Hi, next job is a load elevator for wafer cassettes. The firms that keep older 150 mm wafer lines running buy through specialist dealers, and they need a unit that bolts into the tool they already have. An operator stands a full cassette on it. It steps the cassette down past an outfeed, which sends the wafers forward onto the tool's own track, one at a time. Think 120 a year, mid-priced: cost matters, but a scratched wafer matters more. We're a small machine shop, so no hard tooling at that number, and one fitter builds each unit with hand tools.

The cassette holds 25 wafers at 4.76 mm pitch and weighs 2 kg full. It stands on its end, with the first wafer 14.5 mm up. A 6.35 mm bar crosses that end under the wafers' centres, and the foot is 164 to 178 mm wide depending on make. Wafers must leave 445 mm above the tool's floor, adjustable by 2 mm either way. Lift speed is 20 mm/s, and wafers should move at 60 mm/s or better. While the operator loads, the lowest wafer should wait at least 15 mm clear of the outfeed. If power fails the cassette stays where it is, and service people must be able to move it by hand.

The tool has four M6 screws on 232 x 148 mm, and we need 20 mm of fore-and-aft shift either way. Keep it within 280 wide, 280 deep and 550 high with the lift up and no cassette, and under 10 kg so one person can fit it. The tool supplies 24 V, two stepper drives and the sequence, all through one 25-pin D-sub. It wants to know: cassette seated, wafer down, home, and both ends of travel. It's a clean room, so no grease above the wafers. Outfeed wear parts should change without tools.

## Design

**What the cassette asks of the lift**

1. **Travel is 140 mm.** From slot 1 to slot 25 is 24 × 4.76 = 114.2 mm. I add 21.5 mm above slot 1 for loading and about 4 mm below slot 25.

2. **The load cases are 32 N in use and 250 N at a stop.** The full cassette weighs 2 kg and the moving parts about 1.3 kg by estimate: 3.3 × 9.81 = 32 N. The structure is sized for the stalled motor driving into an end stop, which is far worse. There the head's two M3 screws share 250 × 45 / 20 = 560 N, against 2.9 kN each at class 8.8.

**Getting a wafer out past the cassette's bar**

3. **The track is split in two.** The bar lies under the wafers' centres, at y = 120 mm from the deck's front edge, and it must sink through the outfeed's height.
   - One long pair of belts would hit the bar before the first wafer landed.
   - A short pair that stops ahead of the bar, with its last shaft at y = 88, leaves the wafer's centre 32 mm behind its support, so the wafer tips.
   - So two 3 mm round belts run between shafts at y = 14 and 88, and a separate rear column carries two tyred rollers at y = 156. The bar and the platform's 40 mm bridge sink between them, 3.5 mm clear of the belts.

4. **Belts and rollers move the wafer at one speed.** A belt carries at its 14 mm pitch diameter, a tyre at its 17 mm outside. The rear shaft therefore turns 14/17 as fast as the middle one, through pulleys of 25.5 and 21 mm. At 600 deg/s on the middle shaft, 10.5 rad/s × 7 mm = 73 mm/s.

5. **The outfeed motor stays on the deck.** Under the head there are only 37 mm to the platform's keel with the lift up, and the motor is 42 mm square. Round 2 mm cords climb from a block on the deck instead. Two of them drive the middle shaft. At 0.05 N m each pulls 0.05 / 2 / 0.007 = 3.6 N, while a single cord would pull 7.1 N against the 5 N it should carry. This shaft asks 0.05 × 25.5 / 21 = 0.06 N m of the motor, which holds 0.26 N m. The cord between motor and countershaft has the least to spare: 0.05 / 0.0105 = 4.8 N. The 0.05 N m is an allowance for cord and bearing drag, still to be tested. Above 0.052 N m the motor's cord must be doubled too.

**A lift that stays put without power**

6. **A 12 × 2 trapezoidal screw drives the platform.** A toothed belt lifting it directly on a 20-tooth pulley would need 32 N × 6.4 mm = 0.20 N m and would drop the cassette when current fails. The screw, at 30 % efficiency, needs 32 × 0.002 / (2π × 0.3) = 0.034 N m. Its 3.3° lead angle holds the load without a brake, since that efficiency means a friction angle of 7.6°. At 20 mm/s it turns at 600 rpm.

7. **The motor is a 56 mm stepper run at half current.** It stalls at about 0.27 N m, which gives 250 N at the nut. The 1:1 toothed belt carries 0.17 N m steadily, or 160 N at the nut. A 25 mm knob on the motor's upper shaft end moves the lift by hand with 0.034 / 0.0125 = 2.7 N at its rim, plus the idle motor's drag.

8. **One size 15 rail guides the carriage on two blocks 54 mm apart.** The screw stands at y = 73, so the load is 47 mm off it: 32 × 47 / 54 = 28 N per block. At a stop the bumper is 25 mm off the screw: 250 × 25 / 54 = 116 N. The rail is rated at 4.61 kN.

9. **The column's height follows from the travel.** Carriage 95, travel 140, and at each end a 10 mm bumper with a 3 mm gap: 261 mm. Limit switches trip 1.5 mm beyond the range. At stall a bumper gives 250 / 400 = 0.6 mm, so the cassette's end wall never reaches the track.

**Holding cassettes of several makes**

10. **The platform is one aluminium sand casting.** Two wings stand on gusseted frames over a keel, with a vee between them for the track. Milled from solid it would start as a 232 × 156 × 77.5 mm block of 7.6 kg. Whether a pattern pays at 120 a year is part of the costing.

11. **The bar locates the cassette one way, two cheeks the other.** Acetal seats take the bar in a 6.5 mm groove with a wide lead-in. The cheeks slide 7 mm each, from 164 to 178 mm. The widest foot has only 0.2 mm of play a side, so its fit is to be tested. More play would need longer slots and the wire guides set further apart, as they stand only 0.25 mm from that foot. Two acetal posts and two spring-wire guides stand on the wings.

**Meeting the tool**

12. **The deck hangs between two folded steel legs.** Jack bolts set its height and level, then side screws clamp it, with 3 mm either way. The space below holds the toothed belt, the wiring and the plug.

13. **Five sensors report to the tool.** They are a home slot sensor, two inductive limit switches, a reflective sensor in the bridge that sees only a seated bar, and another in the head that sees a wafer land, through a small amplifier board on the deck. The platform's cable hangs through a plastic bush in the deck as a rolling loop.

**Making**

- Milled 6061: deck, both columns, head, carriage, motor block, guide sockets, cheeks. The two bearing seats of each cross shaft are reamed in one pass.
- Laser-cut: base plate, leg ribs and shelves, retainer, board cover. Laser-cut and bent: legs, guard, brackets, flag.
- Sand cast in A356, then milled on top and feet: platform. Draft is 1.5°.
- Turned: pulleys, shafts, spacer, knob, posts. Seats are milled acetal, and the wire guides are bent from spring-hard stainless wire.
- Bought: motors, rail, screw and nut, bearings, belts, tyres, sensors, bumpers, connectors.

**Assembly**

1. Fit dowels, screw bearings, retainer and lower bumper to the deck.
2. Build the column with its rail, blocks and switches, and screw it on.
3. Lower carriage, nut and screw into the bearings and screw the carriage to the blocks. Leave the nut's screws slack.
4. Fit the lift motor, toothed belt and guard, then the belt motor's block and the rear column.
5. Dress the platform and dowel it to the carriage.
6. Fit the head as a unit, tighten the nut, and stretch on the tyres and the remaining round belts.
7. Fit home sensor, board, plug and loom.
8. Set the deck between the legs, level it and clamp it.

The round belts are stretched 10 % and have no tensioner, so they slip off by hand.

**Check against the brief**

- Cassette, 25 slots, 2 kg: met, 114.2 mm of slots in 140 mm of travel, and 32 N on a 160 N drive.
- Outfeed height: met, 445 ± 3 mm.
- Lift speed 20 mm/s: the toothed belt has torque to spare, 0.034 N m needed against 0.17 N m steady. The motor's own torque at 600 rpm is to be tested.
- Wafer speed: met, 73 mm/s.
- Clearance when loading: met, 21.5 mm.
- Stays put, moves by hand: met by calculation. Holding under vibration is to be tested.
- Mounting: met, with 23 mm of shift either way.
- Room: met, 250 wide, about 252 deep from the sensor lead to the unit's own plug, 492 high with the lift up. The tool's mating plug comes on top of the depth, with 28 mm left for hood and cable: if the buyer's doesn't fit, the plug bracket must move forward.
- Mass: met by estimate, about 9 kg of 10: stand 2.8, deck 1.3, columns, head and motor block 1.7, moving parts 1.3, motors 0.8, rail and screw 0.5, the rest 0.6.
- 24 V, one plug, all signals: met, with 24 of 25 pins used.
- No grease above the wafers: met. The screw ends 21 mm below the outfeed and the greased shaft bearings 2 mm, and unserved wafers are always above them. The screw runs open, though, so particle counts are to be tested.
- Tool-free wear parts: met for the outfeed's belts and tyres.
- Scratched wafers: on the outfeed they touch only polyurethane. To be tested.
- No hard tooling: met, with a foundry pattern and drilling jigs.
- One fitter with hand tools: to be tested on the first unit.
- Cost: not costed; the parts must be priced before release.

Open until the buyer answers: there is no encoder, so a lost step shows only at the next homing, and the tool should home before every cassette. The wafer sensor sees a wafer land, but the tool's track must confirm that it has left. Belts and screw are unguarded from above and need interlocked panels on the tool; if it has none, guards must be added.

design.py (build123d, millimetres) builds the pieces and their assembly, and ends with product, the parts list, where each made piece names the folder of its shop programs. Its other words: bodies: what moves as one, the first standing still; joins: how the copies of a body hold; joints: a tree, each at 0 in the pose drawn; couples: gears, screws, belts and cables; cables: drawn only; order: each copy with the way it comes from, and how far; show: about six seconds of the product at work; part_of: the larger machine; in_place: wound, tied or threaded where it sits; carries: the load of its use; yearly: how many are made in a year; spec: the ratings, loads, sizes and flows of such a product; drives: what moves each axis; tools: tool points with their payload; unit: two parts of one bought reducer or screw. Part 1 of 4:

FILE: design.py
"""Wafer cassette load elevator: a screw-driven platform steps a cassette down past a fixed belt track.

The track is in two parts, the head and the rear column, so that the cassette's cross bar can sink between them.

x is to the right, y runs back from the deck's front edge, z is up from the host's floor.
"""
import functools
import math

from build123d import *


# ---------------------------------------------------------------- screws and holes
PITCH = {2: 0.4, 3: 0.5, 4: 0.7, 5: 0.8, 6: 1}
CLEAR = {3: 3.4, 4: 4.5, 5: 5.5, 6: 6.6}  # ISO 273 medium
SINK = {3: 6.5, 4: 8}  # counterbores
HEAD = {3: (5.5, 2.5), 4: (7, 3), 5: (8.5, 4), 6: (10, 5)}  # ISO 4762: head, key
WAVE_T, LARGE_WASHER = 0.5, (3.2, 9, 0.8)  # DIN 137, pressed flat; ISO 7093 M3
WASHER = {3: (3.2, 7, 0.5), 4: (4.3, 9, 0.8), 5: (5.3, 10, 1), 6: (6.4, 12, 1.6)}  # ISO 7089
NUT = {3: (5.5, 2.4), 4: (7, 3.2), 5: (8, 4.7), 8: (13, 4)}  # across flats, height
TAP_ROOM = 3  # pitches of drilled hole under a blind thread
LEAD_IN = 0.4  # chamfer at bearing seats and dowel holes
DOWEL_D, DOWEL_L = 4, 12
DOWEL_TIGHT, DOWEL_FREE = 3.98, 4.02  # reamed: an m6 dowel is pressed into the lower piece and slips into the upper
N7 = 0.015  # by which a seat is tight on a bearing that nothing else holds

# ---------------------------------------------------------------- stand
BASE_W, BASE_L, BASE_T, BASE_Y = 250, 210, 6, 125
BASE_SLOT_W, BASE_SLOT_L, BASE_SLOT_R = 7, 52, 2.5  # for the host's M6 screws
BASE_SLOT_X, BASE_SLOT_Y = 116, 74
LEG_X, LEG_Y = 101, 147  # outer face, middle
LEG_L, LEG_H, LEG_T, LEG_FOOT, LEG_CORNER = 166, 160, 3, 39, 5
FOOT_SCREW_X, FOOT_SCREW_Y = 75, 75
SIDE_SCREW_Y, SIDE_SLOT_L = 73, 12.6  # side screws and jack bolts, from the leg's middle
SHELF_W, SHELF_Z = 26, 116  # underside
KEY_NOTCH = 5.5  # lets a key down to the foot screws
RIB_Y, RIB_H, RIB_CORNER = 41.5, SHELF_Z - BASE_T - LEG_T, 5
JACK_X, JACK_L, JACK_HEAD = 83, 40, 3.5

# ---------------------------------------------------------------- deck
DECK_Z, DECK_T, DECK_L, DECK_W = 157, 12, 230, 2 * (LEG_X - LEG_T)
DECK_FRONT_W, DECK_CORNER_Y = 128, 36
UNDER_DECK = DECK_Z - DECK_T
SIDE_SCREW_Z, SIDE_TAP = DECK_Z - DECK_T / 2, 14
HARNESS_X, HARNESS_Y, HARNESS_D = 33.5, 11, 12
DECK_M3_TAP, COLUMN_SCREW_SINK = 7.5, 4.5

# ---------------------------------------------------------------- column and guide
COLUMN_W, COLUMN_Y, COLUMN_TOP = 51, 3, 418
COLUMN_D = 23
COLUMN_BACK, COLUMN_H = COLUMN_Y + COLUMN_D, COLUMN_TOP - DECK_Z
NOTCH_X, NOTCH_Z = -18.5, (319, 402)
NOTCH_R = 3.2  # left by the end mill
COLUMN_SCREWS = [(x, y) for x in (-20, 20) for y in (9, 19)]
COLUMN_DOWELS = [(-8, 11), (8, 11)]
HEAD_SCREWS = [(-20, 23), (20, 23)]  # behind the front shaft, so that the head comes off as a unit
HEAD_DOWELS = [(-19, 14), (19, 14)]
COLUMN_TAP, COLUMN_M3_TAP, HEAD_SCREW_TAP, HOME_SCREW_TAP, DOWEL_HOLE = 12, 8, 10, 11, 7.5  # depths
GROOVE_X, GROOVE_W, GROOVE_D = 12.5, 6, 5.5  # two T-slots for sensor leads in the column's back
LEAD_D, SLEEVE_D, GROOVE_MOUTH, GROOVE_LIP = 2.5, 4, 3.2, 1  # a sleeved lead is pressed in past the lips, which keep it from the rail blocks
GROOVE_BAYS = [(-GROOVE_X - GROOVE_W / 2, -GROOVE_X + GROOVE_W / 2, 400, COLUMN_TOP + GROOVE_W),
               (GROOVE_X - GROOVE_W / 2, 24, 330, 360)]  # left, right, bottom and top of the bays in which the leads turn in
BAY_R = 2.5
RAIL_W, RAIL_H, RAIL_WAIST, RAIL_L, RAIL_PITCH, RAIL_HOLES = 15, 10, 12.6, 256, 40, 7  # size 15 miniature rail
RAIL_SINK_D, RAIL_SINK, RAIL_HOLE = 6, 4.5, 3.5
RAIL_SEAT_D, RAIL_SEAT_PLAY = 1, 0.3  # the rail lies against the seat's left shoulder
RAIL_Y, RAIL_Z = COLUMN_BACK - RAIL_SEAT_D, 287.5
RAIL_SCREW_Z = [RAIL_Z + RAIL_PITCH * (k - RAIL_HOLES // 2) for k in range(RAIL_HOLES)]
BLOCK_W, BLOCK_L, BLOCK_STEEL_L, BLOCK_TOP, BLOCK_GAP = 32, 42.1, 26.7, 16, 4
BLOCK_HOLES, BLOCK_TAP, BLOCK_PITCH = (25, 20), 4, 54

# ---------------------------------------------------------------- lift drive
# Slot 1 meets the belts at 31.5 and slot 25 at -82.7; the cassette's end wall would meet them at -94.4, past switch and bumper.
LIFT_RANGE, OVERTRAVEL = (-87, 53), 3  # the bumpers stand this far beyond the range, the limit switches half as far
SLOTS, FIRST_SLOT, SLOT_PITCH = 25, 14.5, 4.76  # of a 150 mm SEMI cassette
SCREW_Y, SCREW_D, SCREW_LEAD = 73, 12, 2
SCREW_JOURNAL, SCREW_TOP_JOURNAL, SCREW_END, SCREW_FLAT = 8, 6, 38, 3.5
SCREW_COLLAR = (9.4, 2)  # turned inside the 9.5 core of Tr12 x 2, so that it bears all round
SCREW_THREAD_L, SCREW_TOP_L, LOCK_THREAD_L = COLUMN_H - 1, 7, 10  # the top bearing floats by 1
THRUST_BEARING, TOP_BEARING = (8, 16, 5), (6, 13, 5)  # 688, 686
THRUST_SEAT, THRUST_SHOULDER_D = 2 * THRUST_BEARING[2], 14
RETAINER_W, RETAINER_L, RETAINER_T, RETAINER_BORE = 36, 28, 2, 14
RETAINER_SCREWS = [(x, y) for x in (-12.5, 12.5) for y in (-8.5, 8.5)]
SPACER_D, SPACER_BORE, SPACER_L = 10.5, 8.1, 3
NUT_FLANGE_D, NUT_FLANGE_T, NUT_BARREL_D, NUT_BARREL_L, NUT_PCD = 32, 5, 18, 25, 25
NUT_SCREWS = [(NUT_PCD / 2 * math.cos(math.radians(a)), NUT_PCD / 2 * math.sin(math.radians(a))) for a in (30, 150, 270)]
TOOTH_PITCH, PULLEY_TEETH, BELT_TEETH, TOOTHED_BELT_W = 2, 20, 100, 6  # GT2
TOOTHED_OD, TOOTHED_D, TOOTHED_HUB, TOOTHED_FLANGE, TOOTHED_FACE = 12.22, 16, 7, 1, 7
TOOTHED_L = TOOTHED_HUB + 2 * TOOTHED_FLANGE + TOOTHED_FACE
TOOTHED_MID = TOOTHED_HUB + TOOTHED_FLANGE + TOOTHED_FACE / 2
SCREW_PULLEY_Z = DECK_Z - THRUST_SEAT - SPACER_L - TOOTHED_L
LIFT_BELT_Z, SCREW_PULLEY_SET = SCREW_PULLEY_Z + TOOTHED_MID, SCREW_PULLEY_Z + TOOTHED_HUB / 2
LIFT_CENTRES, LIFT_BELT_ANGLE, TENSION_TRAVEL = (BELT_TEETH - PULLEY_TEETH) * TOOTH_PITCH / 2, 47, 4
BUMPER_D, BUMPER_H, BUMPER_STUD, BUMPER_Y = 12, 10, 10, 48  # at stall it gives under 1, and the blocks have 7 of rail to spare

# ---------------------------------------------------------------- lift motor (NEMA 23 face) and knob
LIFT_MOTOR_X = LIFT_CENTRES * math.cos(math.radians(LIFT_BELT_ANGLE))
LIFT_MOTOR_Y = SCREW_Y + LIFT_CENTRES * math.sin(math.radians(LIFT_BELT_ANGLE))
LIFT_MOTOR_D, LIFT_MOTOR_L, LIFT_MOTOR_FLANGE, LIFT_MOTOR_CAP = 56.4, 48, 5, 10
LIFT_MOTOR_HOLES, LIFT_MOTOR_PILOT, LIFT_SHAFT_D, LIFT_SHAFT_L, LIFT_SHAFT_FLAT = 47.14, 38.1, 6.35, 21, 2.6
LIFT_MOTOR_SCREWS = [(LIFT_MOTOR_X + i * LIFT_MOTOR_HOLES / 2, LIFT_MOTOR_Y + j * LIFT_MOTOR_HOLES / 2) for i in (-1, 1) for j in (-1, 1)]
PILOT_SLOT_W, NUT_POCKET_W, NUT_POCKET_L, NUT_POCKET_D = 38.3, 7.2, 14, 6  # for the NEMA 23 pilot and M4 nuts
LIFT_PLUG, LIFT_PLUG_Z = (15, 5, 7), LIFT_MOTOR_L - LIFT_MOTOR_CAP / 2
KNOB_D, KNOB_H, KNOB_Z, KNOB_EDGE = 25, 7, 208, 0.5
KNOB_SCREW = KNOB_H / 2
GUARD_W, GUARD_Y, GUARD_Z, GUARD_T = 38, 52, 116, 2
GUARD_TAB, GUARD_FLOOR = 18, 48
GUARD_SCREWS = [(-12, 41), (12, 41)]

# ---------------------------------------------------------------- carriage
CARRIAGE_W, CARRIAGE_Y, CARRIAGE_T = 36, RAIL_Y + BLOCK_TOP, 8
CARRIAGE_SHOULDER, CARRIAGE_FOOT_T, CARRIAGE_FOOT_END = 2.5, 5, 53  # both blocks lie against the shoulder; the feet meet the bumpers
CARRIAGE_BOTTOM = DECK_Z + BUMPER_H + OVERTRAVEL - LIFT_RANGE[0]
CARRIAGE_TOP = COLUMN_TOP - BUMPER_H - OVERTRAVEL - LIFT_RANGE[1]
CARRIAGE_Z, CARRIAGE_H = (CARRIAGE_BOTTOM + CARRIAGE_TOP) / 2, CARRIAGE_TOP - CARRIAGE_BOTTOM
CARRIAGE_BACK = CARRIAGE_Y + CARRIAGE_T
BLOCK_Z = [CARRIAGE_Z - BLOCK_PITCH / 2, CARRIAGE_Z + BLOCK_PITCH / 2]
BLOCK_SCREWS = [(i * BLOCK_HOLES[0] / 2, z + j * BLOCK_HOLES[1] / 2) for z in BLOCK_Z for j in (-1, 1) for i in (-1, 1)]
BLOCK_SCREW_SINK = 3.3
LEDGE_Z, LEDGE_T, LEDGE_END = 317.5, 11.5, 111  # the ledge that carries nut and platform
NUT_BORE = NUT_BARREL_D + 0.2
KEEL_SCREWS = [(x, y) for x in (-11.5, 11.5) for y in (64, 92)]
KEEL_DOWELS = [(0, 88), (0, 106)]

# ---------------------------------------------------------------- platform casting
PLATFORM_Z, WING_T, DRAFT, CAST_R, CAST_EDGE = 395, 7.5, 1.5, 3, 1.5
WING_FRONT, WING_BACK = 41, 197
WING_OUTLINE = [(92, WING_FRONT), (116, 61), (112, 192), (107, WING_BACK)]
SLOT_X, BRIDGE_Y = 43.5, (100, 140)  # the slot for the track, and the bridge under the cassette's bar
KEEL_X, KEEL_END, KEEL_TOP, KEEL_DEPTH = 17, 114, 67, PLATFORM_Z - LEDGE_Z  # depths are from the platform's top
WALL_X = (50.5, 20.3)  # outer face of the sloping walls, under the wing and at the keel's foot
WALL_FRONT, WALL_FOOT_Y = 44, 57
FRONT_WALL_BACK, REAR_WALL_FRONT = 78, 174
GUSSET_Y, GUSSET_T, GUSSET_TIPS, GUSSET_ANGLE = 56, 9, (106, 102), 34.5  # tips: front and rear
KEEL_BORE, KEEL_SPOT = 20, 0.8
SEAT_X, SEAT_W, SEAT_L, SEAT_T, BAR_Y = 48, 37.5, 116, 4, 120  # cassette seats; the bar lies under the wafers' centre
RIDGE_W, RIDGE_L, RIDGE_H, BAR_GROOVE, BAR_LEAD = 14, 36, 11, 6.5, 5  # takes the 6.35 bar of a 150 mm SEMI cassette
SEAT_SCREW_Y, SEAT_DOWEL_Y, SEAT_POST_HOLE = 32, 13, 10.5  # the dowels take the knocks, the screws only hold the seat down
CHEEK_X, CHEEK_ADJUST = 82, 7  # two cheeks centre the cassette's foot: set for 164, they open to 178
CHEEK_Y, CHEEK_W, CHEEK_L, CHEEK_H, CHEEK_LEAD, CHEEK_ARCH = 126, 29.5, 24, 13, 4, (11.5, 7.5)  # the arch spans the wire guide
CHEEK_SCREW_X, CHEEK_SCREW_Y, CHEEK_SINK_W, CHEEK_SINK = 23.5, 6, 8, 6  # from the middle of the cheek's face
CHEEK_TAP, CHEEK_DRILL = 5.3, 6.1  # blind, with a flat floor
POST_X, POST_Y, POST_D, POST_H, POST_EDGE = 77, 160, 9.5, 40, 0.5
PIN_D, PIN_L, PIN_TAP, PIN_TIGHT, POST_BORE = 5, 45, 6, 4.98, 5.1  # a DIN 7979 pin inside each post takes the knocks
WIRE_D, WIRE_X, WIRE_Y, WIRE_Z, WIRE_ARM, WIRE_RISE = 3.5, 91, 38, 5, 43.5, 9
WIRE_R = 2 * WIRE_D  # the tightest bend in spring wire
WIRE_EDGE, WIRE_LEG = 0.3, 138
SOCKET_W, SOCKET_L, SOCKET_H, SOCKET_Y, SOCKET_WALL, SOCKET_BORE = 19, 24, 11, 162, 5, 3.6
SOCKET_SCREWS, SOCKET_SET_SCREWS = [(8.5, -7), (8.5, 7)], [(0, -6), (0, 6)]  # from the wire
BACKING_X, BACKING_Y, BACKING_H = 95, 78, 6.5  # a dowel backs each wire near its bend

# ---------------------------------------------------------------- belt track
HEAD_TOP, HEAD_RAMP, HEAD_RAMP_ANGLE = 443, 3.5, 30
HEAD_END = 95
SHAFT_Y, SHAFT_Z, SHAFT_D, SHAFT_FLAT, SHAFT_FLAT_L = (14, 88, 156), 436.5, 5, 2, 6
FRONT_SHAFT_TURN = 70
RISER_CORD, RISER_STEP = 2, 3  # the cord of the drive belts, and the spacing of the risers' grooves
RECESS_X, RECESS_Y, RECESS_R = 2 * RISER_STEP - COLUMN_W / 2, 76, 3.2  # room for the riser belts
HEAD_H = HEAD_TOP - COLUMN_TOP
HEAD_SCREW_SINK, HEAD_BUMPER_TAP = 3.3, 12
TOP_RELIEF = (11, 8)  # room for the screw's end over its bearing
REAR_W, REAR_D, REAR_H = 32, 20, HEAD_TOP - DECK_Z  # the rear column
REAR_TOP, REAR_FLARE, REAR_R = 14, 20, 10  # it widens to its bearings
REAR_SCREWS = [(x, y) for x in (-11, 11) for y in (-5.5, 5.5)]  # from its middle
REAR_DOWELS = [(0, -5.5), (0, 5.5)]
BELT_BEARING, BEARING_FLANGE = (5, 11, 5), (12.5, 1)  # F685
CORD, BELT_X = 3, 30
CORD_PLAY, RIM_SIDE = 0.1, 0.9  # on a groove's radius; the rim beside the cord
PULLEY_PITCH_D, PULLEY_HUB_D, PULLEY_HUB_L, PULLEY_BOSS_D = 14, 11, 3.6, 6.8
COUNTER_PITCH_D, COUNTER_NOSE = 21, 0.5
# The tyres carry a wafer at their outside, the belts at their pitch line: the rear shaft turns 14/17 as fast as the middle one.
DRIVE_PITCH_D = COUNTER_PITCH_D * (PULLEY_PITCH_D + CORD) / PULLEY_PITCH_D
PULLEY_X = COLUMN_W / 2 + BEARING_FLANGE[1]  # where a pulley's boss meets its bearing
PULLEY_MID, PULLEY_MOUTH = BELT_X - PULLEY_X, SHAFT_D - 0.2  # the bore's lead-in is small, to leave the boss a face
PULLEY_BOSS_L = PULLEY_MID - CORD / 2 - RIM_SIDE
PULLEY_HUB = PULLEY_MID + CORD / 2 + RIM_SIDE
PULLEY_L = PULLEY_HUB + PULLEY_HUB_L
PULLEY_SCREW = PULLEY_HUB + PULLEY_HUB_L / 2
MOTOR_BELT_X = -(PULLEY_X + PULLEY_HUB - RIM_SIDE - RISER_CORD / 2)
CROSS_SHAFT_L = 2 * (PULLEY_X + PULLEY_L)
BELT_TOP = SHAFT_Z + (PULLEY_PITCH_D + CORD) / 2

# ---------------------------------------------------------------- belt motor (NEMA 17 face) and its block
MOTOR_BLOCK_X, MOTOR_BLOCK_T, MOTOR_BLOCK_Y, MOTOR_BLOCK_H = -37.5, 11, (53, 177), 49  # x: the face toward the column
MOTOR_BLOCK_MID = MOTOR_BLOCK_X - MOTOR_BLOCK_T / 2
MOTOR_BLOCK_SCREW_Y = (62, 118)
BELT_MOTOR_X, BELT_MOTOR_Y, BELT_MOTOR_Z = MOTOR_BLOCK_X - MOTOR_BLOCK_T, SHAFT_Y[2], 184
BELT_MOTOR_S, BELT_MOTOR_L, BELT_MOTOR_STACK, BELT_MOTOR_HOLES, BELT_MOTOR_PILOT, BELT_SHAFT_L = 42.3, 36, 13, 31, 22, 24
BELT_MOTOR_SCREWS = [(BELT_MOTOR_Y + i * BELT_MOTOR_HOLES / 2, BELT_MOTOR_Z + j * BELT_MOTOR_HOLES / 2) for i in (-1, 1) for j in (-1, 1)]
BELT_MOTOR_BORE, BELT_MOTOR_SINK, BELT_MOTOR_TAP = 22.1, 4.8, 4.5
BELT_PLUG, BELT_PLUG_BACK = (14, 6, 10), 30.5  # its middle lies this far behind the motor's face
CASE_SCREW, CASE_SCREW_AT = (4, 1.5), (16, 11)
COUNTER_Z, COUNTER_HEAD = 178.5, 2
COUNTER_X = BELT_MOTOR_X - BEARING_FLANGE[1]  # under the countershaft's head
COUNTER_L, COUNTER_FLAT = 2 * RISER_STEP - PULLEY_X - COUNTER_X, -PULLEY_X - PULLEY_SCREW - COUNTER_X - 2

# ---------------------------------------------------------------- sensors
HOME_X, HOME_Y, HOME_Z, HOME_HOLES, HOME_T = -35, 16.5, 386, 19, 6
HOME_BODY, HOME_PLUG, HOME_PIN_PITCH = (-8.5, 16.5), (13.5, 14, 5.6), 2.54  # the sensor's front and back from its holes; its plug
HOME_BRACKET_T, HOME_BRACKET_Y, HOME_BRACKET_END, HOME_BRACKET_BOTTOM = 3, (4, 23), -50, 331
HOME_SCREW_Y, HOME_SCREW_Z, HOME_SLOT_L = 13.5, (351, 368), 11.5
FLAG_T, FLAG_Z, FLAG_TOP, FLAG_FRONT, FLAG_VANE = 1, (319, 338), 357, 26.5, 12
FLAG_NOTCH = 6  # leaves the blocks' screws free
FLAG_SCREWS = [(i * BLOCK_HOLES[0] / 2, BLOCK_Z[1]) for i in (-1, 1)]
DOG_X, DOG_Y = (CARRIAGE_W / 2 + 1.5, 27), 34.5  # the flag's right lip, which passes the limit switches
LIMIT_X, LIMIT_W, LIMIT_L, LIMIT_T, LIMIT_SEAT, LIMIT_SPOT, LIMIT_HOLE = 22.5, 8, 23, 7.4, 4, 7.5, -4
LIMIT_Z = [edge + end + way * OVERTRAVEL / 2 - LIMIT_SPOT for edge, end, way in zip(FLAG_Z, LIFT_RANGE, (-1, 1))]
LIMIT_PLUG, PLUG_GAP = (6, 10, 6), 0.5  # a plug stands off the face beside it
BARREL_L, BARREL_HEAD, SENSOR_WELL = 12, (7, 2.5), 12  # both reflective sensors; the well takes a 7 mm socket
WAFER_SENSOR_Y, WAFER_SENSOR_SINK, WAFER_SENSOR_TAP = 62, 3, 14  # 16 inside the edge of a wafer in the cassette
WAFER_TAIL, WAFER_PLUG = (4, 25), (6, 12, 6)  # its tail reaches through the head into an angled plug
CASSETTE_SENSOR_X, CASSETTE_SENSOR_SINK = 27, 2  # in the bridge; only a seated cassette's bar comes within its range
AMPLIFIER, AMPLIFIER_AT, AMPLIFIER_TILT = (18, 58, 10), (33.5, 30), 12  # the cassette sensor's: size; x and depth under the platform's top
AMPLIFIER_HOLES, AMPLIFIER_SCREW_TAP, AMPLIFIER_INLET = [(5, 3), (5, -17)], 8, (4.5, -2)
AMPLIFIER_PLUG = (6, 14, 8)
AMPLIFIER_PLUG_AT = (-AMPLIFIER[0] / 2 - AMPLIFIER_PLUG[0] / 2, -8)  # middle of the socket's mouth

# ---------------------------------------------------------------- board and wiring
BOARD_X, BOARD_Y, BOARD_W, BOARD_L, BOARD_T, BOARD_HOLES, BOARD_HOLE_D = 66.5, 64, 50, 42, 1.6, 40, 3.2
STANDOFFS, STANDOFF_AF, STANDOFF_STUD = (20, 15), 5.5, 6
BOARD_Z = DECK_Z + STANDOFFS[0]
COVER_Z, COVER_T, TRIMMER_AT, TRIMMER_HOLE = BOARD_Z + BOARD_T + STANDOFFS[1], 2, (10.5, 2), 8
CONNECTOR_AT, CONNECTOR, CONNECTOR_PITCH = (1, -16), (22.4, 12, 6), 2.5  # 8 poles
CLIP_Y, CLIP_Z, CLIP_BASE, CLIP_PAD, CLIP_CORD = 13, (229, 304.5), (18, 23, 3.2), 1.2, 4.5
TIE_X, TIE_BUNDLE, TIE_TURN = -37.5, 11.6, 25
TIE_Y, TIE_MOUNT, TIE_DROP = (31, 160), (12.5, 1), 2.2
LEAD_TIE_X, LEAD_BUNDLE = 39, 6.4  # on the lift motor's lead
LIMIT_TIE_X, LIMIT_TIE_Y = -26, (64, 140)  # on the limit switches' leads
LOOM_X, LOOM_Y = (-56, -38), 100  # the home sensor's lead and the board's link plug into the loom under the deck
LOOM_SOCKET, LOOM_PLUG, LOOM_LUG_X, LOOM_LUG_T = (9, 16, 8), (7, 10, 7), -8.5, 2
TIE_Z, LEAD_TIE_Z = (UNDER_DECK - TIE_DROP - bundle / 2 for bundle in (TIE_BUNDLE, LEAD_BUNDLE))
PLUG_X, PLUG_Z, PLUG_POSTS, PLUG_CUTOUT = -35, 126, 47.04, (41, 11.4)  # D-sub shell size B
PLUG_FLANGE, PLUG_BACK = (53, 12.6, 1), (39.5, 10, 14)
JACK_POST_STUD, JACK_POST_HOLE = 6, 3.2
PLUG_BRACKET_W, PLUG_BRACKET_TAB, PLUG_BRACKET_H, PLUG_BRACKET_T = 62, 20, 30, 2
PLUG_BRACKET_SCREWS = [(PLUG_X - 24, 217), (PLUG_X + 24, 217)]
CABLE_BEND = 3.2  # a cable's bend radius, in diameters
EARTH_AT, TAG_T = (-65, 150), 0.8
CABLE_HOLES = {"lift": (55, 180), "belt": (BELT_MOTOR_X - BELT_PLUG_BACK, BELT_MOTOR_Y + (BELT_MOTOR_S + BELT_PLUG[1]) / 2)}
CABLE_HOLE_D = 18  # passes a motor's plug
LEAD_SLOT_X, LEAD_SLOT_Y, LEAD_SLOT, LEAD_SLOT_ANGLE = 16.5, 28.5, (20, 10), 30  # pass the sensors' plugs behind the column
LOOP_CORD, LOOP_X, LOOP_Y, LOOP_R, LOOP_BOTTOM = 3, -10, 198, 30, 74  # the platform's lead hangs through the deck in a rolling loop
BUSH, BUSH_FLANGE = (12, 14, 12), (20, 1)  # lines the deck where that lead slides
P_CLIP_W, P_CLIP_T, P_CLIP_BEND, P_CLIP_GAP, P_CLIP_HOLE, P_CLIP_SCREW, P_CLIP_END = 10, 1.2, 1, 0.2, 4.4, 9.5, 14.5  # one at each end of the loop
P_CLIP_AXIS, P_CLIP_SEAT = P_CLIP_T + LOOP_CORD / 2, 2 * P_CLIP_T + P_CLIP_GAP
UPPER_CLIP_AT, UPPER_CLIP_TAP, LOWER_CLIP_X = (15, 72), 9, 32  # x and depth of the screw under the platform's top
BASE_LABEL, COLUMN_LABEL, DECK_LABEL, LABEL_T = (80, 27, -3, 39.5), (27, 6.5, 3.7, 409.5), (27, 9, -74.5, 124.5), 0.2  # width, height, and where the middle lies

UP, DOWN = (Align.CENTER, Align.CENTER, Align.MIN), (Align.CENTER, Align.CENTER, Align.MAX)
X, Y, Z = Vector(1, 0, 0), Vector(0, 1, 0), Vector(0, 0, 1)
LEAN = math.tan(math.radians(DRAFT))


def aim(x, y, z, way, across=None):
    """A place whose own z points along way."""
    return Plane((x, y, z), x_dir=across, z_dir=way).location


def both_sides(right):
    """A closed outline from its right half."""
    return [*right, *[(-x, y) for x, y in reversed(right)]]


# ================================================================ holes, cut at the current places along their -z
def plain_hole(d, depth):
    Cylinder(d / 2, depth, align=DOWN, mode=Mode.SUBTRACT)


def blind_hole(d, depth):
    plain_hole(d, depth)
    with Locations((0, 0, -depth)):
        Cone(0, d / 2, 0.3 * d, align=DOWN, mode=Mode.SUBTRACT)


def blind_thread(m, depth):
    plain_hole(m, depth)
    blind_hole(m - PITCH[m], depth + TAP_ROOM * PITCH[m])


def sunk_hole(m, sink, depth):
    plain_hole(CLEAR[m], depth)
    plain_hole(SINK[m], sink)


def lead_in(d):
    Cone(d / 2, d / 2 + LEAD_IN, LEAD_IN, align=DOWN, mode=Mode.SUBTRACT)


def angle_section(points, t):
    """The section of sheet t thick along a line of corner points, bent to an inner radius of t."""
    with BuildSketch() as section:
        with BuildLine():
            FilletPolyline(*points, radius=1.5 * t)
        trace(line_width=t)
    return section.sketch


# ================================================================ stand
def make_base():
    with BuildPart() as base:
        with BuildSketch():
            RectangleRounded(BASE_W, BASE_L, 1)
            with GridLocations(2 * BASE_SLOT_X, 2 * BASE_SLOT_Y, 2, 2):
                RectangleRounded(BASE_SLOT_W, BASE_SLOT_L, BASE_SLOT_R, mode=Mode.SUBTRACT)
        extrude(amount=BASE_T)
        with Locations((0, LEG_Y - BASE_Y, BASE_T)):
            with GridLocations(2 * FOOT_SCREW_X, 2 * FOOT_SCREW_Y, 2, 2):
                plain_hole(5, BASE_T)
    return base.part


def make_leg():
    """Origin: the outer corner of the bend, at mid length; the foot points to -x."""
    with BuildPart() as leg:
        with BuildSketch(Plane.XZ):
            add(angle_section([(-LEG_FOOT, LEG_T / 2), (-LEG_T / 2, LEG_T / 2), (-LEG_T / 2, LEG_H)], LEG_T))
        extrude(amount=LEG_L / 2, both=True)
        chamfer(leg.edges().filter_by(Axis.X).group_by(Axis.Z)[-1], LEG_CORNER)
        with BuildSketch(Plane.YZ):  # the deck is clamped at its height through these slots
            with Locations(*[(y, SIDE_SCREW_Z - BASE_T) for y in (-SIDE_SCREW_Y, SIDE_SCREW_Y)]):
                SlotOverall(SIDE_SLOT_L, CLEAR[6], rotation=90)
        extrude(amount=-LEG_T, mode=Mode.SUBTRACT)
        with Locations(*[(FOOT_SCREW_X - LEG_X, y, LEG_T) for y in (-FOOT_SCREW_Y, FOOT_SCREW_Y)]):
            plain_hole(CLEAR[5], LEG_T)
    return leg.part


def make_leg_rib():
    with BuildPart() as rib:
        with BuildSketch() as outline:
            Rectangle(SHELF_W, RIB_H, align=(Align.MAX, Align.MIN))
            chamfer(outline.vertices().sort_by_distance((0, 0, 0))[0], RIB_CORNER)  # clears the leg's bend
        extrude(amount=LEG_T)
    return rib.part


def make_leg_shelf():
    with BuildPart() as shelf:
        Box(SHELF_W, LEG_L, LEG_T, align=(Align.MAX, Align.CENTER, Align.MIN))
        with BuildSketch():
            with Locations(*[(-SHELF_W, y) for y in (-FOOT_SCREW_Y, FOOT_SCREW_Y)]):
                SlotCenterPoint((0, 0), (FOOT_SCREW_X - DECK_W / 2 + SHELF_W, 0), KEY_NOTCH)
        extrude(amount=LEG_T, mode=Mode.SUBTRACT)
        with Locations(*[(JACK_X - DECK_W / 2, y, LEG_T) for y in (-SIDE_SCREW_Y, SIDE_SCREW_Y)]):
            plain_hole(5, LEG_T)
    return shelf.part


# ================================================================ deck, columns, head
DECK_OUTLINE = both_sides([(DECK_FRONT_W / 2, 0), (DECK_W / 2, DECK_CORNER_Y), (DECK_W / 2, DECK_L)])
DECK_HOLES = [(-HARNESS_X, HARNESS_Y, HARNESS_D), (HARNESS_X, HARNESS_Y, HARNESS_D), *[(x, y, CABLE_HOLE_D) for x, y in CABLE_HOLES.values()]]
DECK_M4 = [(0, BUMPER_Y), *[(MOTOR_BLOCK_MID, y) for y in MOTOR_BLOCK_SCREW_Y], *GUARD_SCREWS, *PLUG_BRACKET_SCREWS, EARTH_AT, (LOWER_CLIP_X, LOOP_Y + P_CLIP_SCREW)]
DECK_SCREWS = [*COLUMN_SCREWS, *[(x, SHAFT_Y[2] + y) for x, y in REAR_SCREWS]]  # up into both columns
DECK_DOWELS = [*COLUMN_DOWELS, *[(x, SHAFT_Y[2] + y) for x, y in REAR_DOWELS]]
STANDOFF_AT = [(BOARD_X + i * BOARD_HOLES / 2, BOARD_Y) for i in (-1, 1)]
DECK_M3 = [*[(x, SCREW_Y + y) for x, y in RETAINER_SCREWS], *STANDOFF_AT]
SIDE_SCREWS = [(i, LEG_Y + j * SIDE_SCREW_Y) for i in (-1, 1) for j in (-1, 1)]
LEAD_SLOTS = [Pos(i * LEAD_SLOT_X, LEAD_SLOT_Y) * Rot(0, 0, i * LEAD_SLOT_ANGLE) for i in (-1, 1)]
LOOM_SCREWS = [(x + LOOM_LUG_X, LOOM_Y) for x in LOOM_X]


def make_deck():
    """Origin: the middle of the front top edge."""
    with BuildPart() as deck:
        with BuildSketch():
            Polygon(*DECK_OUTLINE, align=None)
            for x, y, d in DECK_HOLES:
                with Locations((x, y)):
                    Circle(d / 2, mode=Mode.SUBTRACT)
            with Locations(*LEAD_SLOTS):
                SlotOverall(*LEAD_SLOT, mode=Mode.SUBTRACT)
            with Locations((LIFT_MOTOR_X, LIFT_MOTOR_Y)):  # the lift motor slides along its belt
                SlotCenterToCenter(TENSION_TRAVEL, PILOT_SLOT_W, rotation=LIFT_BELT_ANGLE, mode=Mode.SUBTRACT)
            with Locations(*LIFT_MOTOR_SCREWS):
                SlotCenterToCenter(TENSION_TRAVEL, CLEAR[4], rotation=LIFT_BELT_ANGLE, mode=Mode.SUBTRACT)
        extrude(amount=-DECK_T)
        with BuildSketch(Plane.XY.offset(-DECK_T)):  # pockets that keep the motor's nuts from turning
            with Locations(*LIFT_MOTOR_SCREWS):
                SlotOverall(NUT_POCKET_L, NUT_POCKET_W, rotation=LIFT_BELT_ANGLE)
        extrude(amount=NUT_POCKET_D, mode=Mode.SUBTRACT)
        with Locations((0, SCREW_Y)):  # H7 seat of the two 688 bearings
            plain_hole(THRUST_SHOULDER_D, DECK_T)
            plain_hole(THRUST_BEARING[1], THRUST_SEAT)
            lead_in(THRUST_BEARING[1])
        with Locations((LOOP_X, LOOP_Y)):  # H7 seat of the bush
            plain_hole(BUSH[1], DECK_T)
            lead_in(BUSH[1])
        with Locations(*DECK_DOWELS):
            plain_hole(DOWEL_TIGHT, DECK_T)
            lead_in(DOWEL_TIGHT)
        with Locations(*DECK_M4):
            plain_hole(4, DECK_T)
        with Locations(*DECK_M3, *[aim(x, y, -DECK_T, -Z) for x, y in LOOM_SCREWS]):
            blind_thread(3, DECK_M3_TAP)
        with Locations(*[aim(x, y, -DECK_T, -Z) for x, y in DECK_SCREWS]):
            sunk_hole(4, COLUMN_SCREW_SINK, DECK_T)
        with Locations(*[aim(i * DECK_W / 2, y, -DECK_T / 2, X * i) for i, y in SIDE_SCREWS]):
            blind_thread(6, SIDE_TAP)
    return deck.part


COLUMN_M3 = [(LIMIT_X, z + LIMIT_HOLE) for z in LIMIT_Z]


def column_outline():
    """Seen from the front, with z from the deck."""
    low, high = (z - DECK_Z for z in NOTCH_Z)
    w = COLUMN_W / 2
    with BuildSketch() as outline:
        Polygon((-w, 0), (w, 0), (w, COLUMN_H), (-w, COLUMN_H), (-w, high), (NOTCH_X, high), (NOTCH_X, low), (-w, low), align=None)
        fillet(outline.vertices().filter_by_position(Axis.X, NOTCH_X - 1, NOTCH_X + 1), NOTCH_R)
    return outline.sketch


def make_column():
    """Origin: on the deck, at the deck's origin."""
    with BuildPart() as column:
        with BuildSketch(Plane.XZ.offset(-COLUMN_Y)):
            add(column_outline())
        extrude(amount=COLUMN_D, dir=Y)
        for x, (left, right, low, high) in zip((-GROOVE_X, GROOVE_X), GROOVE_BAYS):
            with BuildSketch():  # a T-slot from the foot up into its bay
                with Locations((x, COLUMN_BACK - GROOVE_D)):
                    Rectangle(GROOVE_W, GROOVE_D - GROOVE_LIP, align=(Align.CENTER, Align.MIN))
                    Rectangle(GROOVE_MOUTH, GROOVE_D, align=(Align.CENTER, Align.MIN))
            extrude(amount=low + BAY_R - DECK_Z, mode=Mode.SUBTRACT)
            with BuildSketch(Plane.XZ.offset(-COLUMN_BACK)):
                with Locations((left, low - DECK_Z)):
                    RectangleRounded(right - left, high - low, BAY_R, align=Align.MIN)
            extrude(amount=GROOVE_D, dir=-Y, mode=Mode.SUBTRACT)
        with Locations((-RAIL_W / 2, RAIL_Y, 0)):
            Box(RAIL_W + RAIL_SEAT_PLAY, RAIL_SEAT_D, COLUMN_H, align=Align.MIN, mode=Mode.SUBTRACT)
        with Locations(*[aim(0, RAIL_Y, z - DECK_Z, Y) for z in RAIL_SCREW_Z], *[aim(x, COLUMN_BACK, z - DECK_Z, Y) for x, z in COLUMN_M3]):
            blind_thread(3, COLUMN_M3_TAP)
        with Locations(*[aim(NOTCH_X, HOME_SCREW_Y, z - DECK_Z, -X) for z in HOME_SCREW_Z]):
            blind_thread(5, HOME_SCREW_TAP)
        with Locations(*[aim(x, y, 0, -Z) for x, y in COLUMN_SCREWS]):
            blind_thread(4, COLUMN_TAP)
        with Locations(*[(x, y, COLUMN_H) for x, y in HEAD_SCREWS]):
            blind_thread(3, HEAD_SCREW_TAP)
        with Locations(*[aim(x, y, 0, -Z) for x, y in COLUMN_DOWELS]):
            blind_hole(DOWEL_FREE, DOWEL_HOLE)
            lead_in(DOWEL_FREE)
        with Locations(*[(x, y, COLUMN_H) for x, y in HEAD_DOWELS]):
            blind_hole(DOWEL_TIGHT, DOWEL_HOLE)
            lead_in(DOWEL_TIGHT)
    return column.part


def head_outline():
    """Seen from above."""
    w = COLUMN_W / 2
    with BuildSketch() as outline:
        Polygon((-w, COLUMN_Y), (w, COLUMN_Y), (w, HEAD_END), (RECESS_X, HEAD_END), (RECESS_X, RECESS_Y), (-w, RECESS_Y), align=None)
        fillet(outline.vertices().sort_by_distance((RECESS_X, RECESS_Y, 0))[0], RECESS_R)
    return outline.sketch


BEARING_FACES = [(-COLUMN_W / 2, COLUMN_W / 2), (RECESS_X, COLUMN_W / 2), (RECESS_X, COLUMN_W / 2)]  # left and right, for each shaft


def shaft_seats(y, z, left, right):
    """Reamed in line for two F685 bearings."""
    with Locations(aim(right, y, z, X), aim(left, y, z, -X)):
        plain_hole(BELT_BEARING[1] - N7, COLUMN_W / 2)
        lead_in(BELT_BEARING[1])


def make_head():
    """Origin: on the column's top, over the deck's origin."""
    with BuildPart() as head:
        with BuildSketch():
            add(head_outline())
        extrude(amount=HEAD_H)
        with BuildSketch(Plane.YZ):
            ramp = HEAD_RAMP / math.tan(math.radians(HEAD_RAMP_ANGLE))
            Polygon((COLUMN_Y, HEAD_H - HEAD_RAMP), (COLUMN_Y + ramp, HEAD_H), (COLUMN_Y, HEAD_H), align=None)
        extrude(amount=COLUMN_W, both=True, mode=Mode.SUBTRACT)
        for y, faces in zip(SHAFT_Y[:2], BEARING_FACES):
            shaft_seats(y, SHAFT_Z - COLUMN_TOP, *faces)
        with Locations(*[(x, y, HEAD_H) for x, y in HEAD_SCREWS]):
            sunk_hole(3, HEAD_SCREW_SINK, HEAD_H)
        with Locations((-GROOVE_X, WAFER_SENSOR_Y, HEAD_H)):
            plain_hole(SENSOR_WELL, WAFER_SENSOR_SINK)
            plain_hole(5, WAFER_SENSOR_SINK + WAFER_SENSOR_TAP)
            plain_hole(5 - PITCH[5], HEAD_H)
        with Locations(aim(0, SCREW_Y, 0, -Z)):  # seat of the 686 bearing
            plain_hole(*TOP_RELIEF)
            plain_hole(TOP_BEARING[1] - N7, TOP_BEARING[2])
            lead_in(TOP_BEARING[1])
        with Locations(aim(0, BUMPER_Y, 0, -Z)):
            blind_thread(4, HEAD_BUMPER_TAP)
        with Locations(*[aim(x, y, 0, -Z) for x, y in HEAD_DOWELS]):
            blind_hole(DOWEL_FREE, DOWEL_HOLE)
            lead_in(DOWEL_FREE)
    return head.part


def rear_column_outline():
    """Seen from the front, with z from the deck; the waist lets the belts off the motor's pulley."""
    w, (left, right), neck = REAR_W / 2, BEARING_FACES[2], REAR_H - REAR_TOP - REAR_FLARE
    with BuildSketch() as outline:
        Polygon((-w, 0), (w, 0), (w, neck), (right, neck + REAR_FLARE), (right, REAR_H), (left, REAR_H), (left, neck + REAR_FLARE), (-w, neck), align=None)
        fillet(outline.vertices().filter_by_position(Axis.Y, neck - 1, neck + 1), REAR_R)
    return outline.sketch


def make_rear_column():
    """Origin: the middle of its foot. It stands through the platform, and its rollers carry the wafer behind the cassette's bar."""
    with BuildPart() as column:
        with BuildSketch(Plane.XZ):
            add(rear_column_outline())
        extrude(amount=REAR_D / 2, both=True)
        shaft_seats(0, SHAFT_Z - DECK_Z, *BEARING_FACES[2])
        with Locations(*[aim(x, y, 0, -Z) for x, y in REAR_SCREWS]):
            blind_thread(4, COLUMN_TAP)
        with Locations(*[aim(x, y, 0, -Z) for x, y in REAR_DOWELS]):
            blind_hole(DOWEL_FREE, DOWEL_HOLE)
            lead_in(DOWEL_FREE)
    return column.part


# ================================================================ carriage and platform
def make_carriage():
    """Origin: at the height of the ledge's top, over the deck's origin."""
    with BuildPart() as carriage:
        with Locations((0, CARRIAGE_Y, CARRIAGE_Z - LEDGE_Z)):
            Box(CARRIAGE_W, CARRIAGE_T, CARRIAGE_H, align=(Align.CENTER, Align.MIN, Align.CENTER))
        with Locations((-BLOCK_W / 2, CARRIAGE_Y, CARRIAGE_Z - LEDGE_Z)):
            Box((CARRIAGE_W - BLOCK_W) / 2, CARRIAGE_SHOULDER, CARRIAGE_H, align=(Align.MAX, Align.MAX, Align.CENTER))
        with Locations(*[(0, CARRIAGE_Y, z - LEDGE_Z) for z in (CARRIAGE_BOTTOM, CARRIAGE_TOP - CARRIAGE_FOOT_T)]):
            Box(CARRIAGE_W, CARRIAGE_FOOT_END - CARRIAGE_Y, CARRIAGE_FOOT_T, align=(Align.CENTER, Align.MIN, Align.MIN))
        with Locations((0, CARRIAGE_Y, 0)):
            Box(CARRIAGE_W, LEDGE_END - CARRIAGE_Y, LEDGE_T, align=(Align.CENTER, Align.MIN, Align.MAX))
        with Locations(*[aim(x, CARRIAGE_BACK, z - LEDGE_Z, Y) for x, z in BLOCK_SCREWS]):
            sunk_hole(3, BLOCK_SCREW_SINK, CARRIAGE_T)
        with Locations(*[aim(x, CARRIAGE_BACK, z - LEDGE_Z, Y) for x, z in FLAG_SCREWS]):
            plain_hole(3, CARRIAGE_T)
        with Locations(aim(0, SCREW_Y, -LEDGE_T, -Z)):
            plain_hole(NUT_BORE, LEDGE_T)
            lead_in(NUT_BORE)
        with Locations(*[(x, SCREW_Y + y) for x, y in NUT_SCREWS]):
            plain_hole(3, LEDGE_T)
        with Locations(*KEEL_SCREWS):
            plain_hole(4, LEDGE_T)
        with Locations(*KEEL_DOWELS):
            plain_hole(DOWEL_TIGHT, LEDGE_T)
            lead_in(DOWEL_TIGHT)
    return carriage.part


def vee_outline(top):
    """The opening between the wings, seen from the front."""
    return both_sides([(KEEL_X, -KEEL_TOP), (SLOT_X - WING_T * LEAN, -WING_T), (SLOT_X + top * LEAN, top)])


def drafted(front, back, top, bottom):
    """A side view that narrows downward from the platform's top."""
    return [(front - top * LEAN, top), (front + bottom * LEAN, -bottom), (back - bottom * LEAN, -bottom), (back + top * LEAN, top)]


def prism(front_view, *side_views):
    """What a front view and some side views have in common."""
    with BuildPart() as common:
        with BuildSketch(Plane.XZ):
            Polygon(*front_view, align=None)
        extrude(amount=2 * DECK_L, both=True)
        with BuildSketch(Plane.YZ):
            for view in side_views:
                Polygon(*view, align=None)
        extrude(amount=DECK_W, both=True, mode=Mode.INTERSECT)
    return common.part


WALL_SLOPE = (WALL_X[0] - WALL_X[1]) / (KEEL_DEPTH - WING_T)
GUSSET_SLOPE = 1 / math.tan(math.radians(GUSSET_ANGLE))


def wall_x(depth):
    return WALL_X[0] - (depth - WING_T) * WALL_SLOPE


def gusset_view(tip):
    """A gusset's sloping edge on the right side, from where it runs into the wall to its tip."""
    depth = WING_T + (tip - WALL_X[0]) / (GUSSET_SLOPE - WALL_SLOPE)
    return [(wall_x(depth), -depth), (tip, -WING_T)]


def bay(face_y, way):
    """The air on one side of a right-hand gusset, with the fillets to wing and wall."""
    low = KEEL_DEPTH + 2 * WING_T
    side = [(face_y - way * WING_T * LEAN, -WING_T), (face_y - way * low * LEAN, -low), (face_y + way * 30, -low), (face_y + way * 30, -WING_T)]
    with BuildPart() as air:
        add(prism([(wall_x(low), -low), (DECK_W * 0.75, -low), (DECK_W * 0.75, -WING_T), (WALL_X[0], -WING_T)], side[::-way]))
        corner = air.vertices().sort_by_distance((WALL_X[0], face_y, -WING_T))[0]
        fillet([e for e in air.edges() if e.distance_to(corner) < 1e-6], CAST_R)
    return air.part


@functools.cache
def platform_casting(stock=0):
    """Two wings on two gusseted frames, the front one on a keel, with the vee between them still full; stock stands on top and underneath."""
    foot = KEEL_DEPTH + stock
    foot_y = WALL_FOOT_Y + stock * (WALL_FOOT_Y - WALL_FRONT) / (KEEL_DEPTH - WING_T)
    walls = [(WALL_FRONT, -WING_T), (foot_y, -foot), *drafted(0, FRONT_WALL_BACK, -WING_T, foot)[2:]], drafted(REAR_WALL_FRONT, WING_BACK, -WING_T, foot)
    with BuildPart() as frames:
        for wall, tip in zip(walls, GUSSET_TIPS):
            add(prism(both_sides([(wall_x(foot), -foot), *gusset_view(tip - 2.5 * CAST_EDGE)]), wall))
        for air in (bay(GUSSET_Y, -1), bay(GUSSET_Y + GUSSET_T, 1), bay(WING_BACK - GUSSET_T, -1)):
            add([air, air.mirror(Plane.YZ)], mode=Mode.SUBTRACT)
    with BuildPart() as gussets:
        for front, tip in zip((GUSSET_Y, WING_BACK - GUSSET_T), GUSSET_TIPS):
            root = WALL_X[1], -WING_T - (tip - WALL_X[1]) / GUSSET_SLOPE  # inside the wall
            add(prism(both_sides([root, (tip + 2 * GUSSET_SLOPE, 2 - WING_T), (tip + 2 * GUSSET_SLOPE, 0)]), drafted(front, front + GUSSET_T, 0, foot)))
        fillet([e for e in gussets.edges() if abs((e % 0).X) > 0.5 and abs((e % 0).Z) > 0.3], CAST_EDGE)
        split(bisect_by=Plane.XY.offset(-WING_T), keep=Keep.BOTTOM)
    with BuildPart() as casting:
        with BuildSketch(Plane((0, 0, stock), x_dir=-X, z_dir=-Z)):
            Polygon(*both_sides(WING_OUTLINE), align=None)
            if stock:
                offset(amount=stock * LEAN, kind=Kind.INTERSECTION)
        extrude(amount=WING_T + stock, taper=DRAFT)
        under = casting.faces().sort_by(Axis.Z)[0].edges().filter_by_position(Axis.Y, 0, WING_OUTLINE[2][1] - 1)
        fillet(under, CAST_EDGE)
        add([frames.part, gussets.part])
        add(prism(both_sides([(KEEL_X - (foot - KEEL_TOP) * LEAN, -foot), *vee_outline(0)[:2]]),
                  [(GUSSET_Y + GUSSET_T, 0), (GUSSET_Y + GUSSET_T, -foot), *drafted(0, KEEL_END, 0, foot)[2:]]))
    return casting.part


def vee(top, front, back):
    """The opening between the wings, less the bridge."""
    with BuildPart() as opening:
        add(prism(vee_outline(top), drafted(front, back, top, KEEL_TOP)))
        fillet(opening.faces().sort_by(Axis.Z)[0].edges().filter_by(Axis.Y), CAST_R)
        between = [*drafted(REAR_WALL_FRONT, WING_BACK, top, KEEL_TOP)[:2], *drafted(0, FRONT_WALL_BACK, top, KEEL_TOP)[2:]]
        add(prism(vee_outline(top), between))  # between the frames
        with BuildSketch(Plane.YZ) as bridge:
            Polygon(*drafted(*BRIDGE_Y, top + 1, WING_T), align=None)
            fillet(bridge.vertices().sort_by(Axis.Y)[:2], CAST_EDGE)
        extrude(amount=DECK_W, both=True, mode=Mode.SUBTRACT)
    return opening.part

def on_rear_frame(x, depth):
    """A place on the drafted back of the rear frame; its own y runs upward, its z points to the rear."""
    return aim(x, WING_BACK - depth * LEAN, -depth, Y - Z * LEAN, -X)


AMPLIFIER_PLACE = on_rear_frame(*AMPLIFIER_AT) * Rot(0, 0, AMPLIFIER_TILT)
AMPLIFIER_SCREW_PLACES = [AMPLIFIER_PLACE * Pos(-u, v) for u, v in AMPLIFIER_HOLES]
SEAT_SCREWS = [(i * (SEAT_X + RIDGE_W / 2), BAR_Y + j * SEAT_SCREW_Y) for i in (-1, 1) for j in (-1, 1)]
SEAT_DOWELS = [(i * (SEAT_X + RIDGE_W / 2), BAR_Y + j * SEAT_DOWEL_Y) for i in (-1, 1) for j in (-1, 1)]
CHEEK_SCREWS = [(i * (CHEEK_X + CHEEK_SCREW_X), CHEEK_Y + j * CHEEK_SCREW_Y) for i in (-1, 1) for j in (-1, 1)]
POSTS = [(-POST_X, POST_Y), (POST_X, POST_Y)]
BACKINGS = [(-BACKING_X, BACKING_Y), (BACKING_X, BACKING_Y)]
WING_M3 = [*SEAT_SCREWS, *[(i * (WIRE_X + x), SOCKET_Y + y) for i in (-1, 1) for x, y in SOCKET_SCREWS]]


def make_platform():
    """Origin: at the height of the top face, over the deck's origin."""
    with BuildPart() as platform:
        add(platform_casting())
        add(vee(1, WING_FRONT - 10, WING_BACK + 10), mode=Mode.SUBTRACT)
        with Locations(*WING_M3):
            plain_hole(3, WING_T)
        with Locations(*CHEEK_SCREWS):
            plain_hole(3, CHEEK_TAP)
            plain_hole(3 - PITCH[3], CHEEK_DRILL)
        with Locations((CASSETTE_SENSOR_X, BAR_Y)):
            plain_hole(5, WING_T)
            plain_hole(SENSOR_WELL, CASSETTE_SENSOR_SINK)
        for places, d in ((POSTS, PIN_TIGHT), (BACKINGS + SEAT_DOWELS, DOWEL_TIGHT)):
            with Locations(*places):
                plain_hole(d, WING_T)
                lead_in(d)
        with Locations(*[(x, y, -KEEL_TOP) for x, y in KEEL_SCREWS]):
            sunk_hole(4, KEEL_SPOT, KEEL_DEPTH - KEEL_TOP)
        with Locations((0, SCREW_Y, -KEEL_TOP)):
            plain_hole(KEEL_BORE, KEEL_DEPTH - KEEL_TOP)
        with Locations(*[aim(x, y, -KEEL_DEPTH, -Z) for x, y in KEEL_DOWELS]):
            plain_hole(DOWEL_FREE, KEEL_DEPTH - KEEL_TOP)
            lead_in(DOWEL_FREE)
        with Locations(*AMPLIFIER_SCREW_PLACES):
            blind_thread(3, AMPLIFIER_SCREW_TAP)
        with Locations(on_rear_frame(*UPPER_CLIP_AT)):
            blind_thread(4, UPPER_CLIP_TAP)
    return platform.part


def make_cassette_seat():
    """Origin: under the middle of the inner edge; the groove takes the cassette's bar."""
    g = BAR_GROOVE / 2
    with BuildPart() as seat:
        Box(SEAT_W, SEAT_L, SEAT_T, align=(Align.MIN, Align.CENTER, Align.MIN))
        with BuildSketch(Plane.YZ):
            Polygon((g, 0), (RIDGE_L / 2, 0), (RIDGE_L / 2, RIDGE_H), (g + BAR_LEAD, RIDGE_H), (g, RIDGE_H - BAR_LEAD), align=None)
            mirror(about=Plane.YZ)
        extrude(amount=RIDGE_W)
        with Locations(*[(RIDGE_W / 2, j * SEAT_SCREW_Y, SEAT_T) for j in (-1, 1)]):
            plain_hole(CLEAR[3], SEAT_T)
        with Locations(*[(POST_X - SEAT_X, j * (POST_Y - BAR_Y), SEAT_T) for j in (-1, 1)]):  # two, so that it serves left and right
            plain_hole(SEAT_POST_HOLE, SEAT_T)
        with Locations(*[aim(RIDGE_W / 2, j * SEAT_DOWEL_Y, 0, -Z) for j in (-1, 1)]):
            blind_hole(DOWEL_FREE, DOWEL_HOLE)
            lead_in(DOWEL_FREE)
    return seat.part


CHEEK_SLOTS = [(CHEEK_SCREW_X - CHEEK_ADJUST / 2, j * CHEEK_SCREW_Y) for j in (-1, 1)]


def make_seat_cheek():
    """Origin: on the wing, under the middle of the face that the cassette's foot slides down."""
    arch_w, arch_h = CHEEK_ARCH
    with BuildPart() as cheek:
        with BuildSketch(Plane.XZ):
            Polygon((arch_w, 0), (CHEEK_W, 0), (CHEEK_W, CHEEK_H), (CHEEK_LEAD, CHEEK_H), (0, CHEEK_H - CHEEK_LEAD), (0, arch_h), (arch_w, arch_h), align=None)
        extrude(amount=CHEEK_L / 2, both=True)
        for width, depth in ((CLEAR[3], CHEEK_H), (CHEEK_SINK_W, CHEEK_SINK)):
            with BuildSketch(Plane.XY.offset(CHEEK_H)):
                with Locations(*CHEEK_SLOTS):
                    SlotCenterToCenter(CHEEK_ADJUST, width)
            extrude(amount=-depth, mode=Mode.SUBTRACT)
    return cheek.part


def make_post():
    with BuildPart() as post:
        Cylinder(POST_D / 2, POST_H, align=UP)
        chamfer(post.edges().filter_by(GeomType.CIRCLE), POST_EDGE)
        with Locations((0, 0, POST_H)):
            plain_hole(POST_BORE, POST_H)
    return post.part


def make_wire_guide():
    """Origin: where the leg (along y) and the arm (along x) would meet."""
    with BuildPart() as wire:
        with BuildLine() as path:
            FilletPolyline((0, WIRE_LEG), (0, 0), (WIRE_ARM, 0), radius=WIRE_R)
        with BuildSketch(Plane.XZ.offset(-WIRE_LEG)):
            Circle(WIRE_D / 2)
        sweep(path=path.wire())
        chamfer([e for f in wire.faces().filter_by(GeomType.PLANE) for e in f.edges()], WIRE_EDGE)
    return wire.part


def make_guide_socket():
    """Origin: on the wing, under the wire."""
    with BuildPart() as socket:
        with Locations((-SOCKET_WALL, 0, 0)):
            Box(SOCKET_W, SOCKET_L, SOCKET_H, align=(Align.MIN, Align.CENTER, Align.MIN))
        with Locations(aim(0, SOCKET_L / 2, WIRE_Z, Y)):
            plain_hole(SOCKET_BORE, SOCKET_L)
        with Locations(*[(x, y, SOCKET_H) for x, y in SOCKET_SET_SCREWS]):
            plain_hole(3, SOCKET_H - WIRE_Z)
        with Locations(*[(x, y, SOCKET_H) for x, y in SOCKET_SCREWS]):
            plain_hole(CLEAR[3], SOCKET_H)
    return socket.part


FLAG_LINE = [(HOME_X, FLAG_FRONT), (HOME_X, CARRIAGE_BACK + FLAG_T / 2), (DOG_X[0], CARRIAGE_BACK + FLAG_T / 2), (DOG_X[0], DOG_Y + FLAG_T / 2), (DOG_X[1], DOG_Y + FLAG_T / 2)]


def make_flag():
    """Origin: at the height of its lower edge, over the deck's origin. The vane passes the home sensor, the lip the limit switches."""
    with BuildPart() as flag:
        add(extrude(angle_section(FLAG_LINE, FLAG_T), amount=FLAG_Z[1] - FLAG_Z[0], dir=Z, mode=Mode.PRIVATE))
        with Locations((HOME_X, FLAG_FRONT, 0)):
            Box(FLAG_T, FLAG_VANE, FLAG_TOP - FLAG_Z[0], align=(Align.CENTER, Align.MIN, Align.MIN))
        with Locations((0, CARRIAGE_BACK, 0)):
            Box(BLOCK_W, FLAG_T, FLAG_NOTCH, align=(Align.CENTER, Align.MIN, Align.MIN), mode=Mode.SUBTRACT)
        with Locations(*[aim(x, CARRIAGE_BACK + FLAG_T, z - FLAG_Z[0], Y) for x, z in FLAG_SCREWS]):
            plain_hole(CLEAR[3], FLAG_T)
    return flag.part


# ================================================================ lift drive
def make_retainer():
    with BuildPart() as retainer:
        with BuildSketch():
            RectangleRounded(RETAINER_W, RETAINER_L, 3)
            Circle(RETAINER_BORE / 2, mode=Mode.SUBTRACT)
            with Locations(*RETAINER_SCREWS):
                Circle(CLEAR[3] / 2, mode=Mode.SUBTRACT)
        extrude(amount=RETAINER_T)
    return retainer.part


def make_spacer():
    with BuildPart() as spacer:
        Cylinder(SPACER_D / 2, SPACER_L, align=UP)
        with Locations((0, 0, SPACER_L)):
            plain_hole(SPACER_BORE, SPACER_L)
    return spacer.part


def make_knob():
    """The knurl on its rim is drawn smooth"""
    with BuildPart() as knob:
        Cylinder(KNOB_D / 2, KNOB_H, align=UP)
        chamfer(knob.edges().filter_by(GeomType.CIRCLE), KNOB_EDGE)
        with Locations((0, 0, KNOB_H)):
            plain_hole(LIFT_SHAFT_D, KNOB_H)
            lead_in(LIFT_SHAFT_D)
        with Locations(aim(KNOB_D / 2, 0, KNOB_SCREW, X)):
            plain_hole(3, KNOB_D / 2)
    return knob.part


GUARD_LINE = [(GUARD_Y - GUARD_TAB, -GUARD_T / 2), (GUARD_Y + GUARD_T / 2, -GUARD_T / 2),
              (GUARD_Y + GUARD_T / 2, GUARD_Z - UNDER_DECK + GUARD_T / 2), (GUARD_Y + GUARD_FLOOR, GUARD_Z - UNDER_DECK + GUARD_T / 2)]


def make_belt_guard():
    """Origin: on the deck's underside, under the deck's origin. It keeps the harness, and a hand from the front, off the screw's pulley."""
    with BuildPart() as guard:
        with BuildSketch(Plane.YZ):
            add(angle_section(GUARD_LINE, GUARD_T))
        extrude(amount=GUARD_W / 2, both=True)
        with Locations(*GUARD_SCREWS):
            plain_hole(CLEAR[4], GUARD_T)
    return guard.part
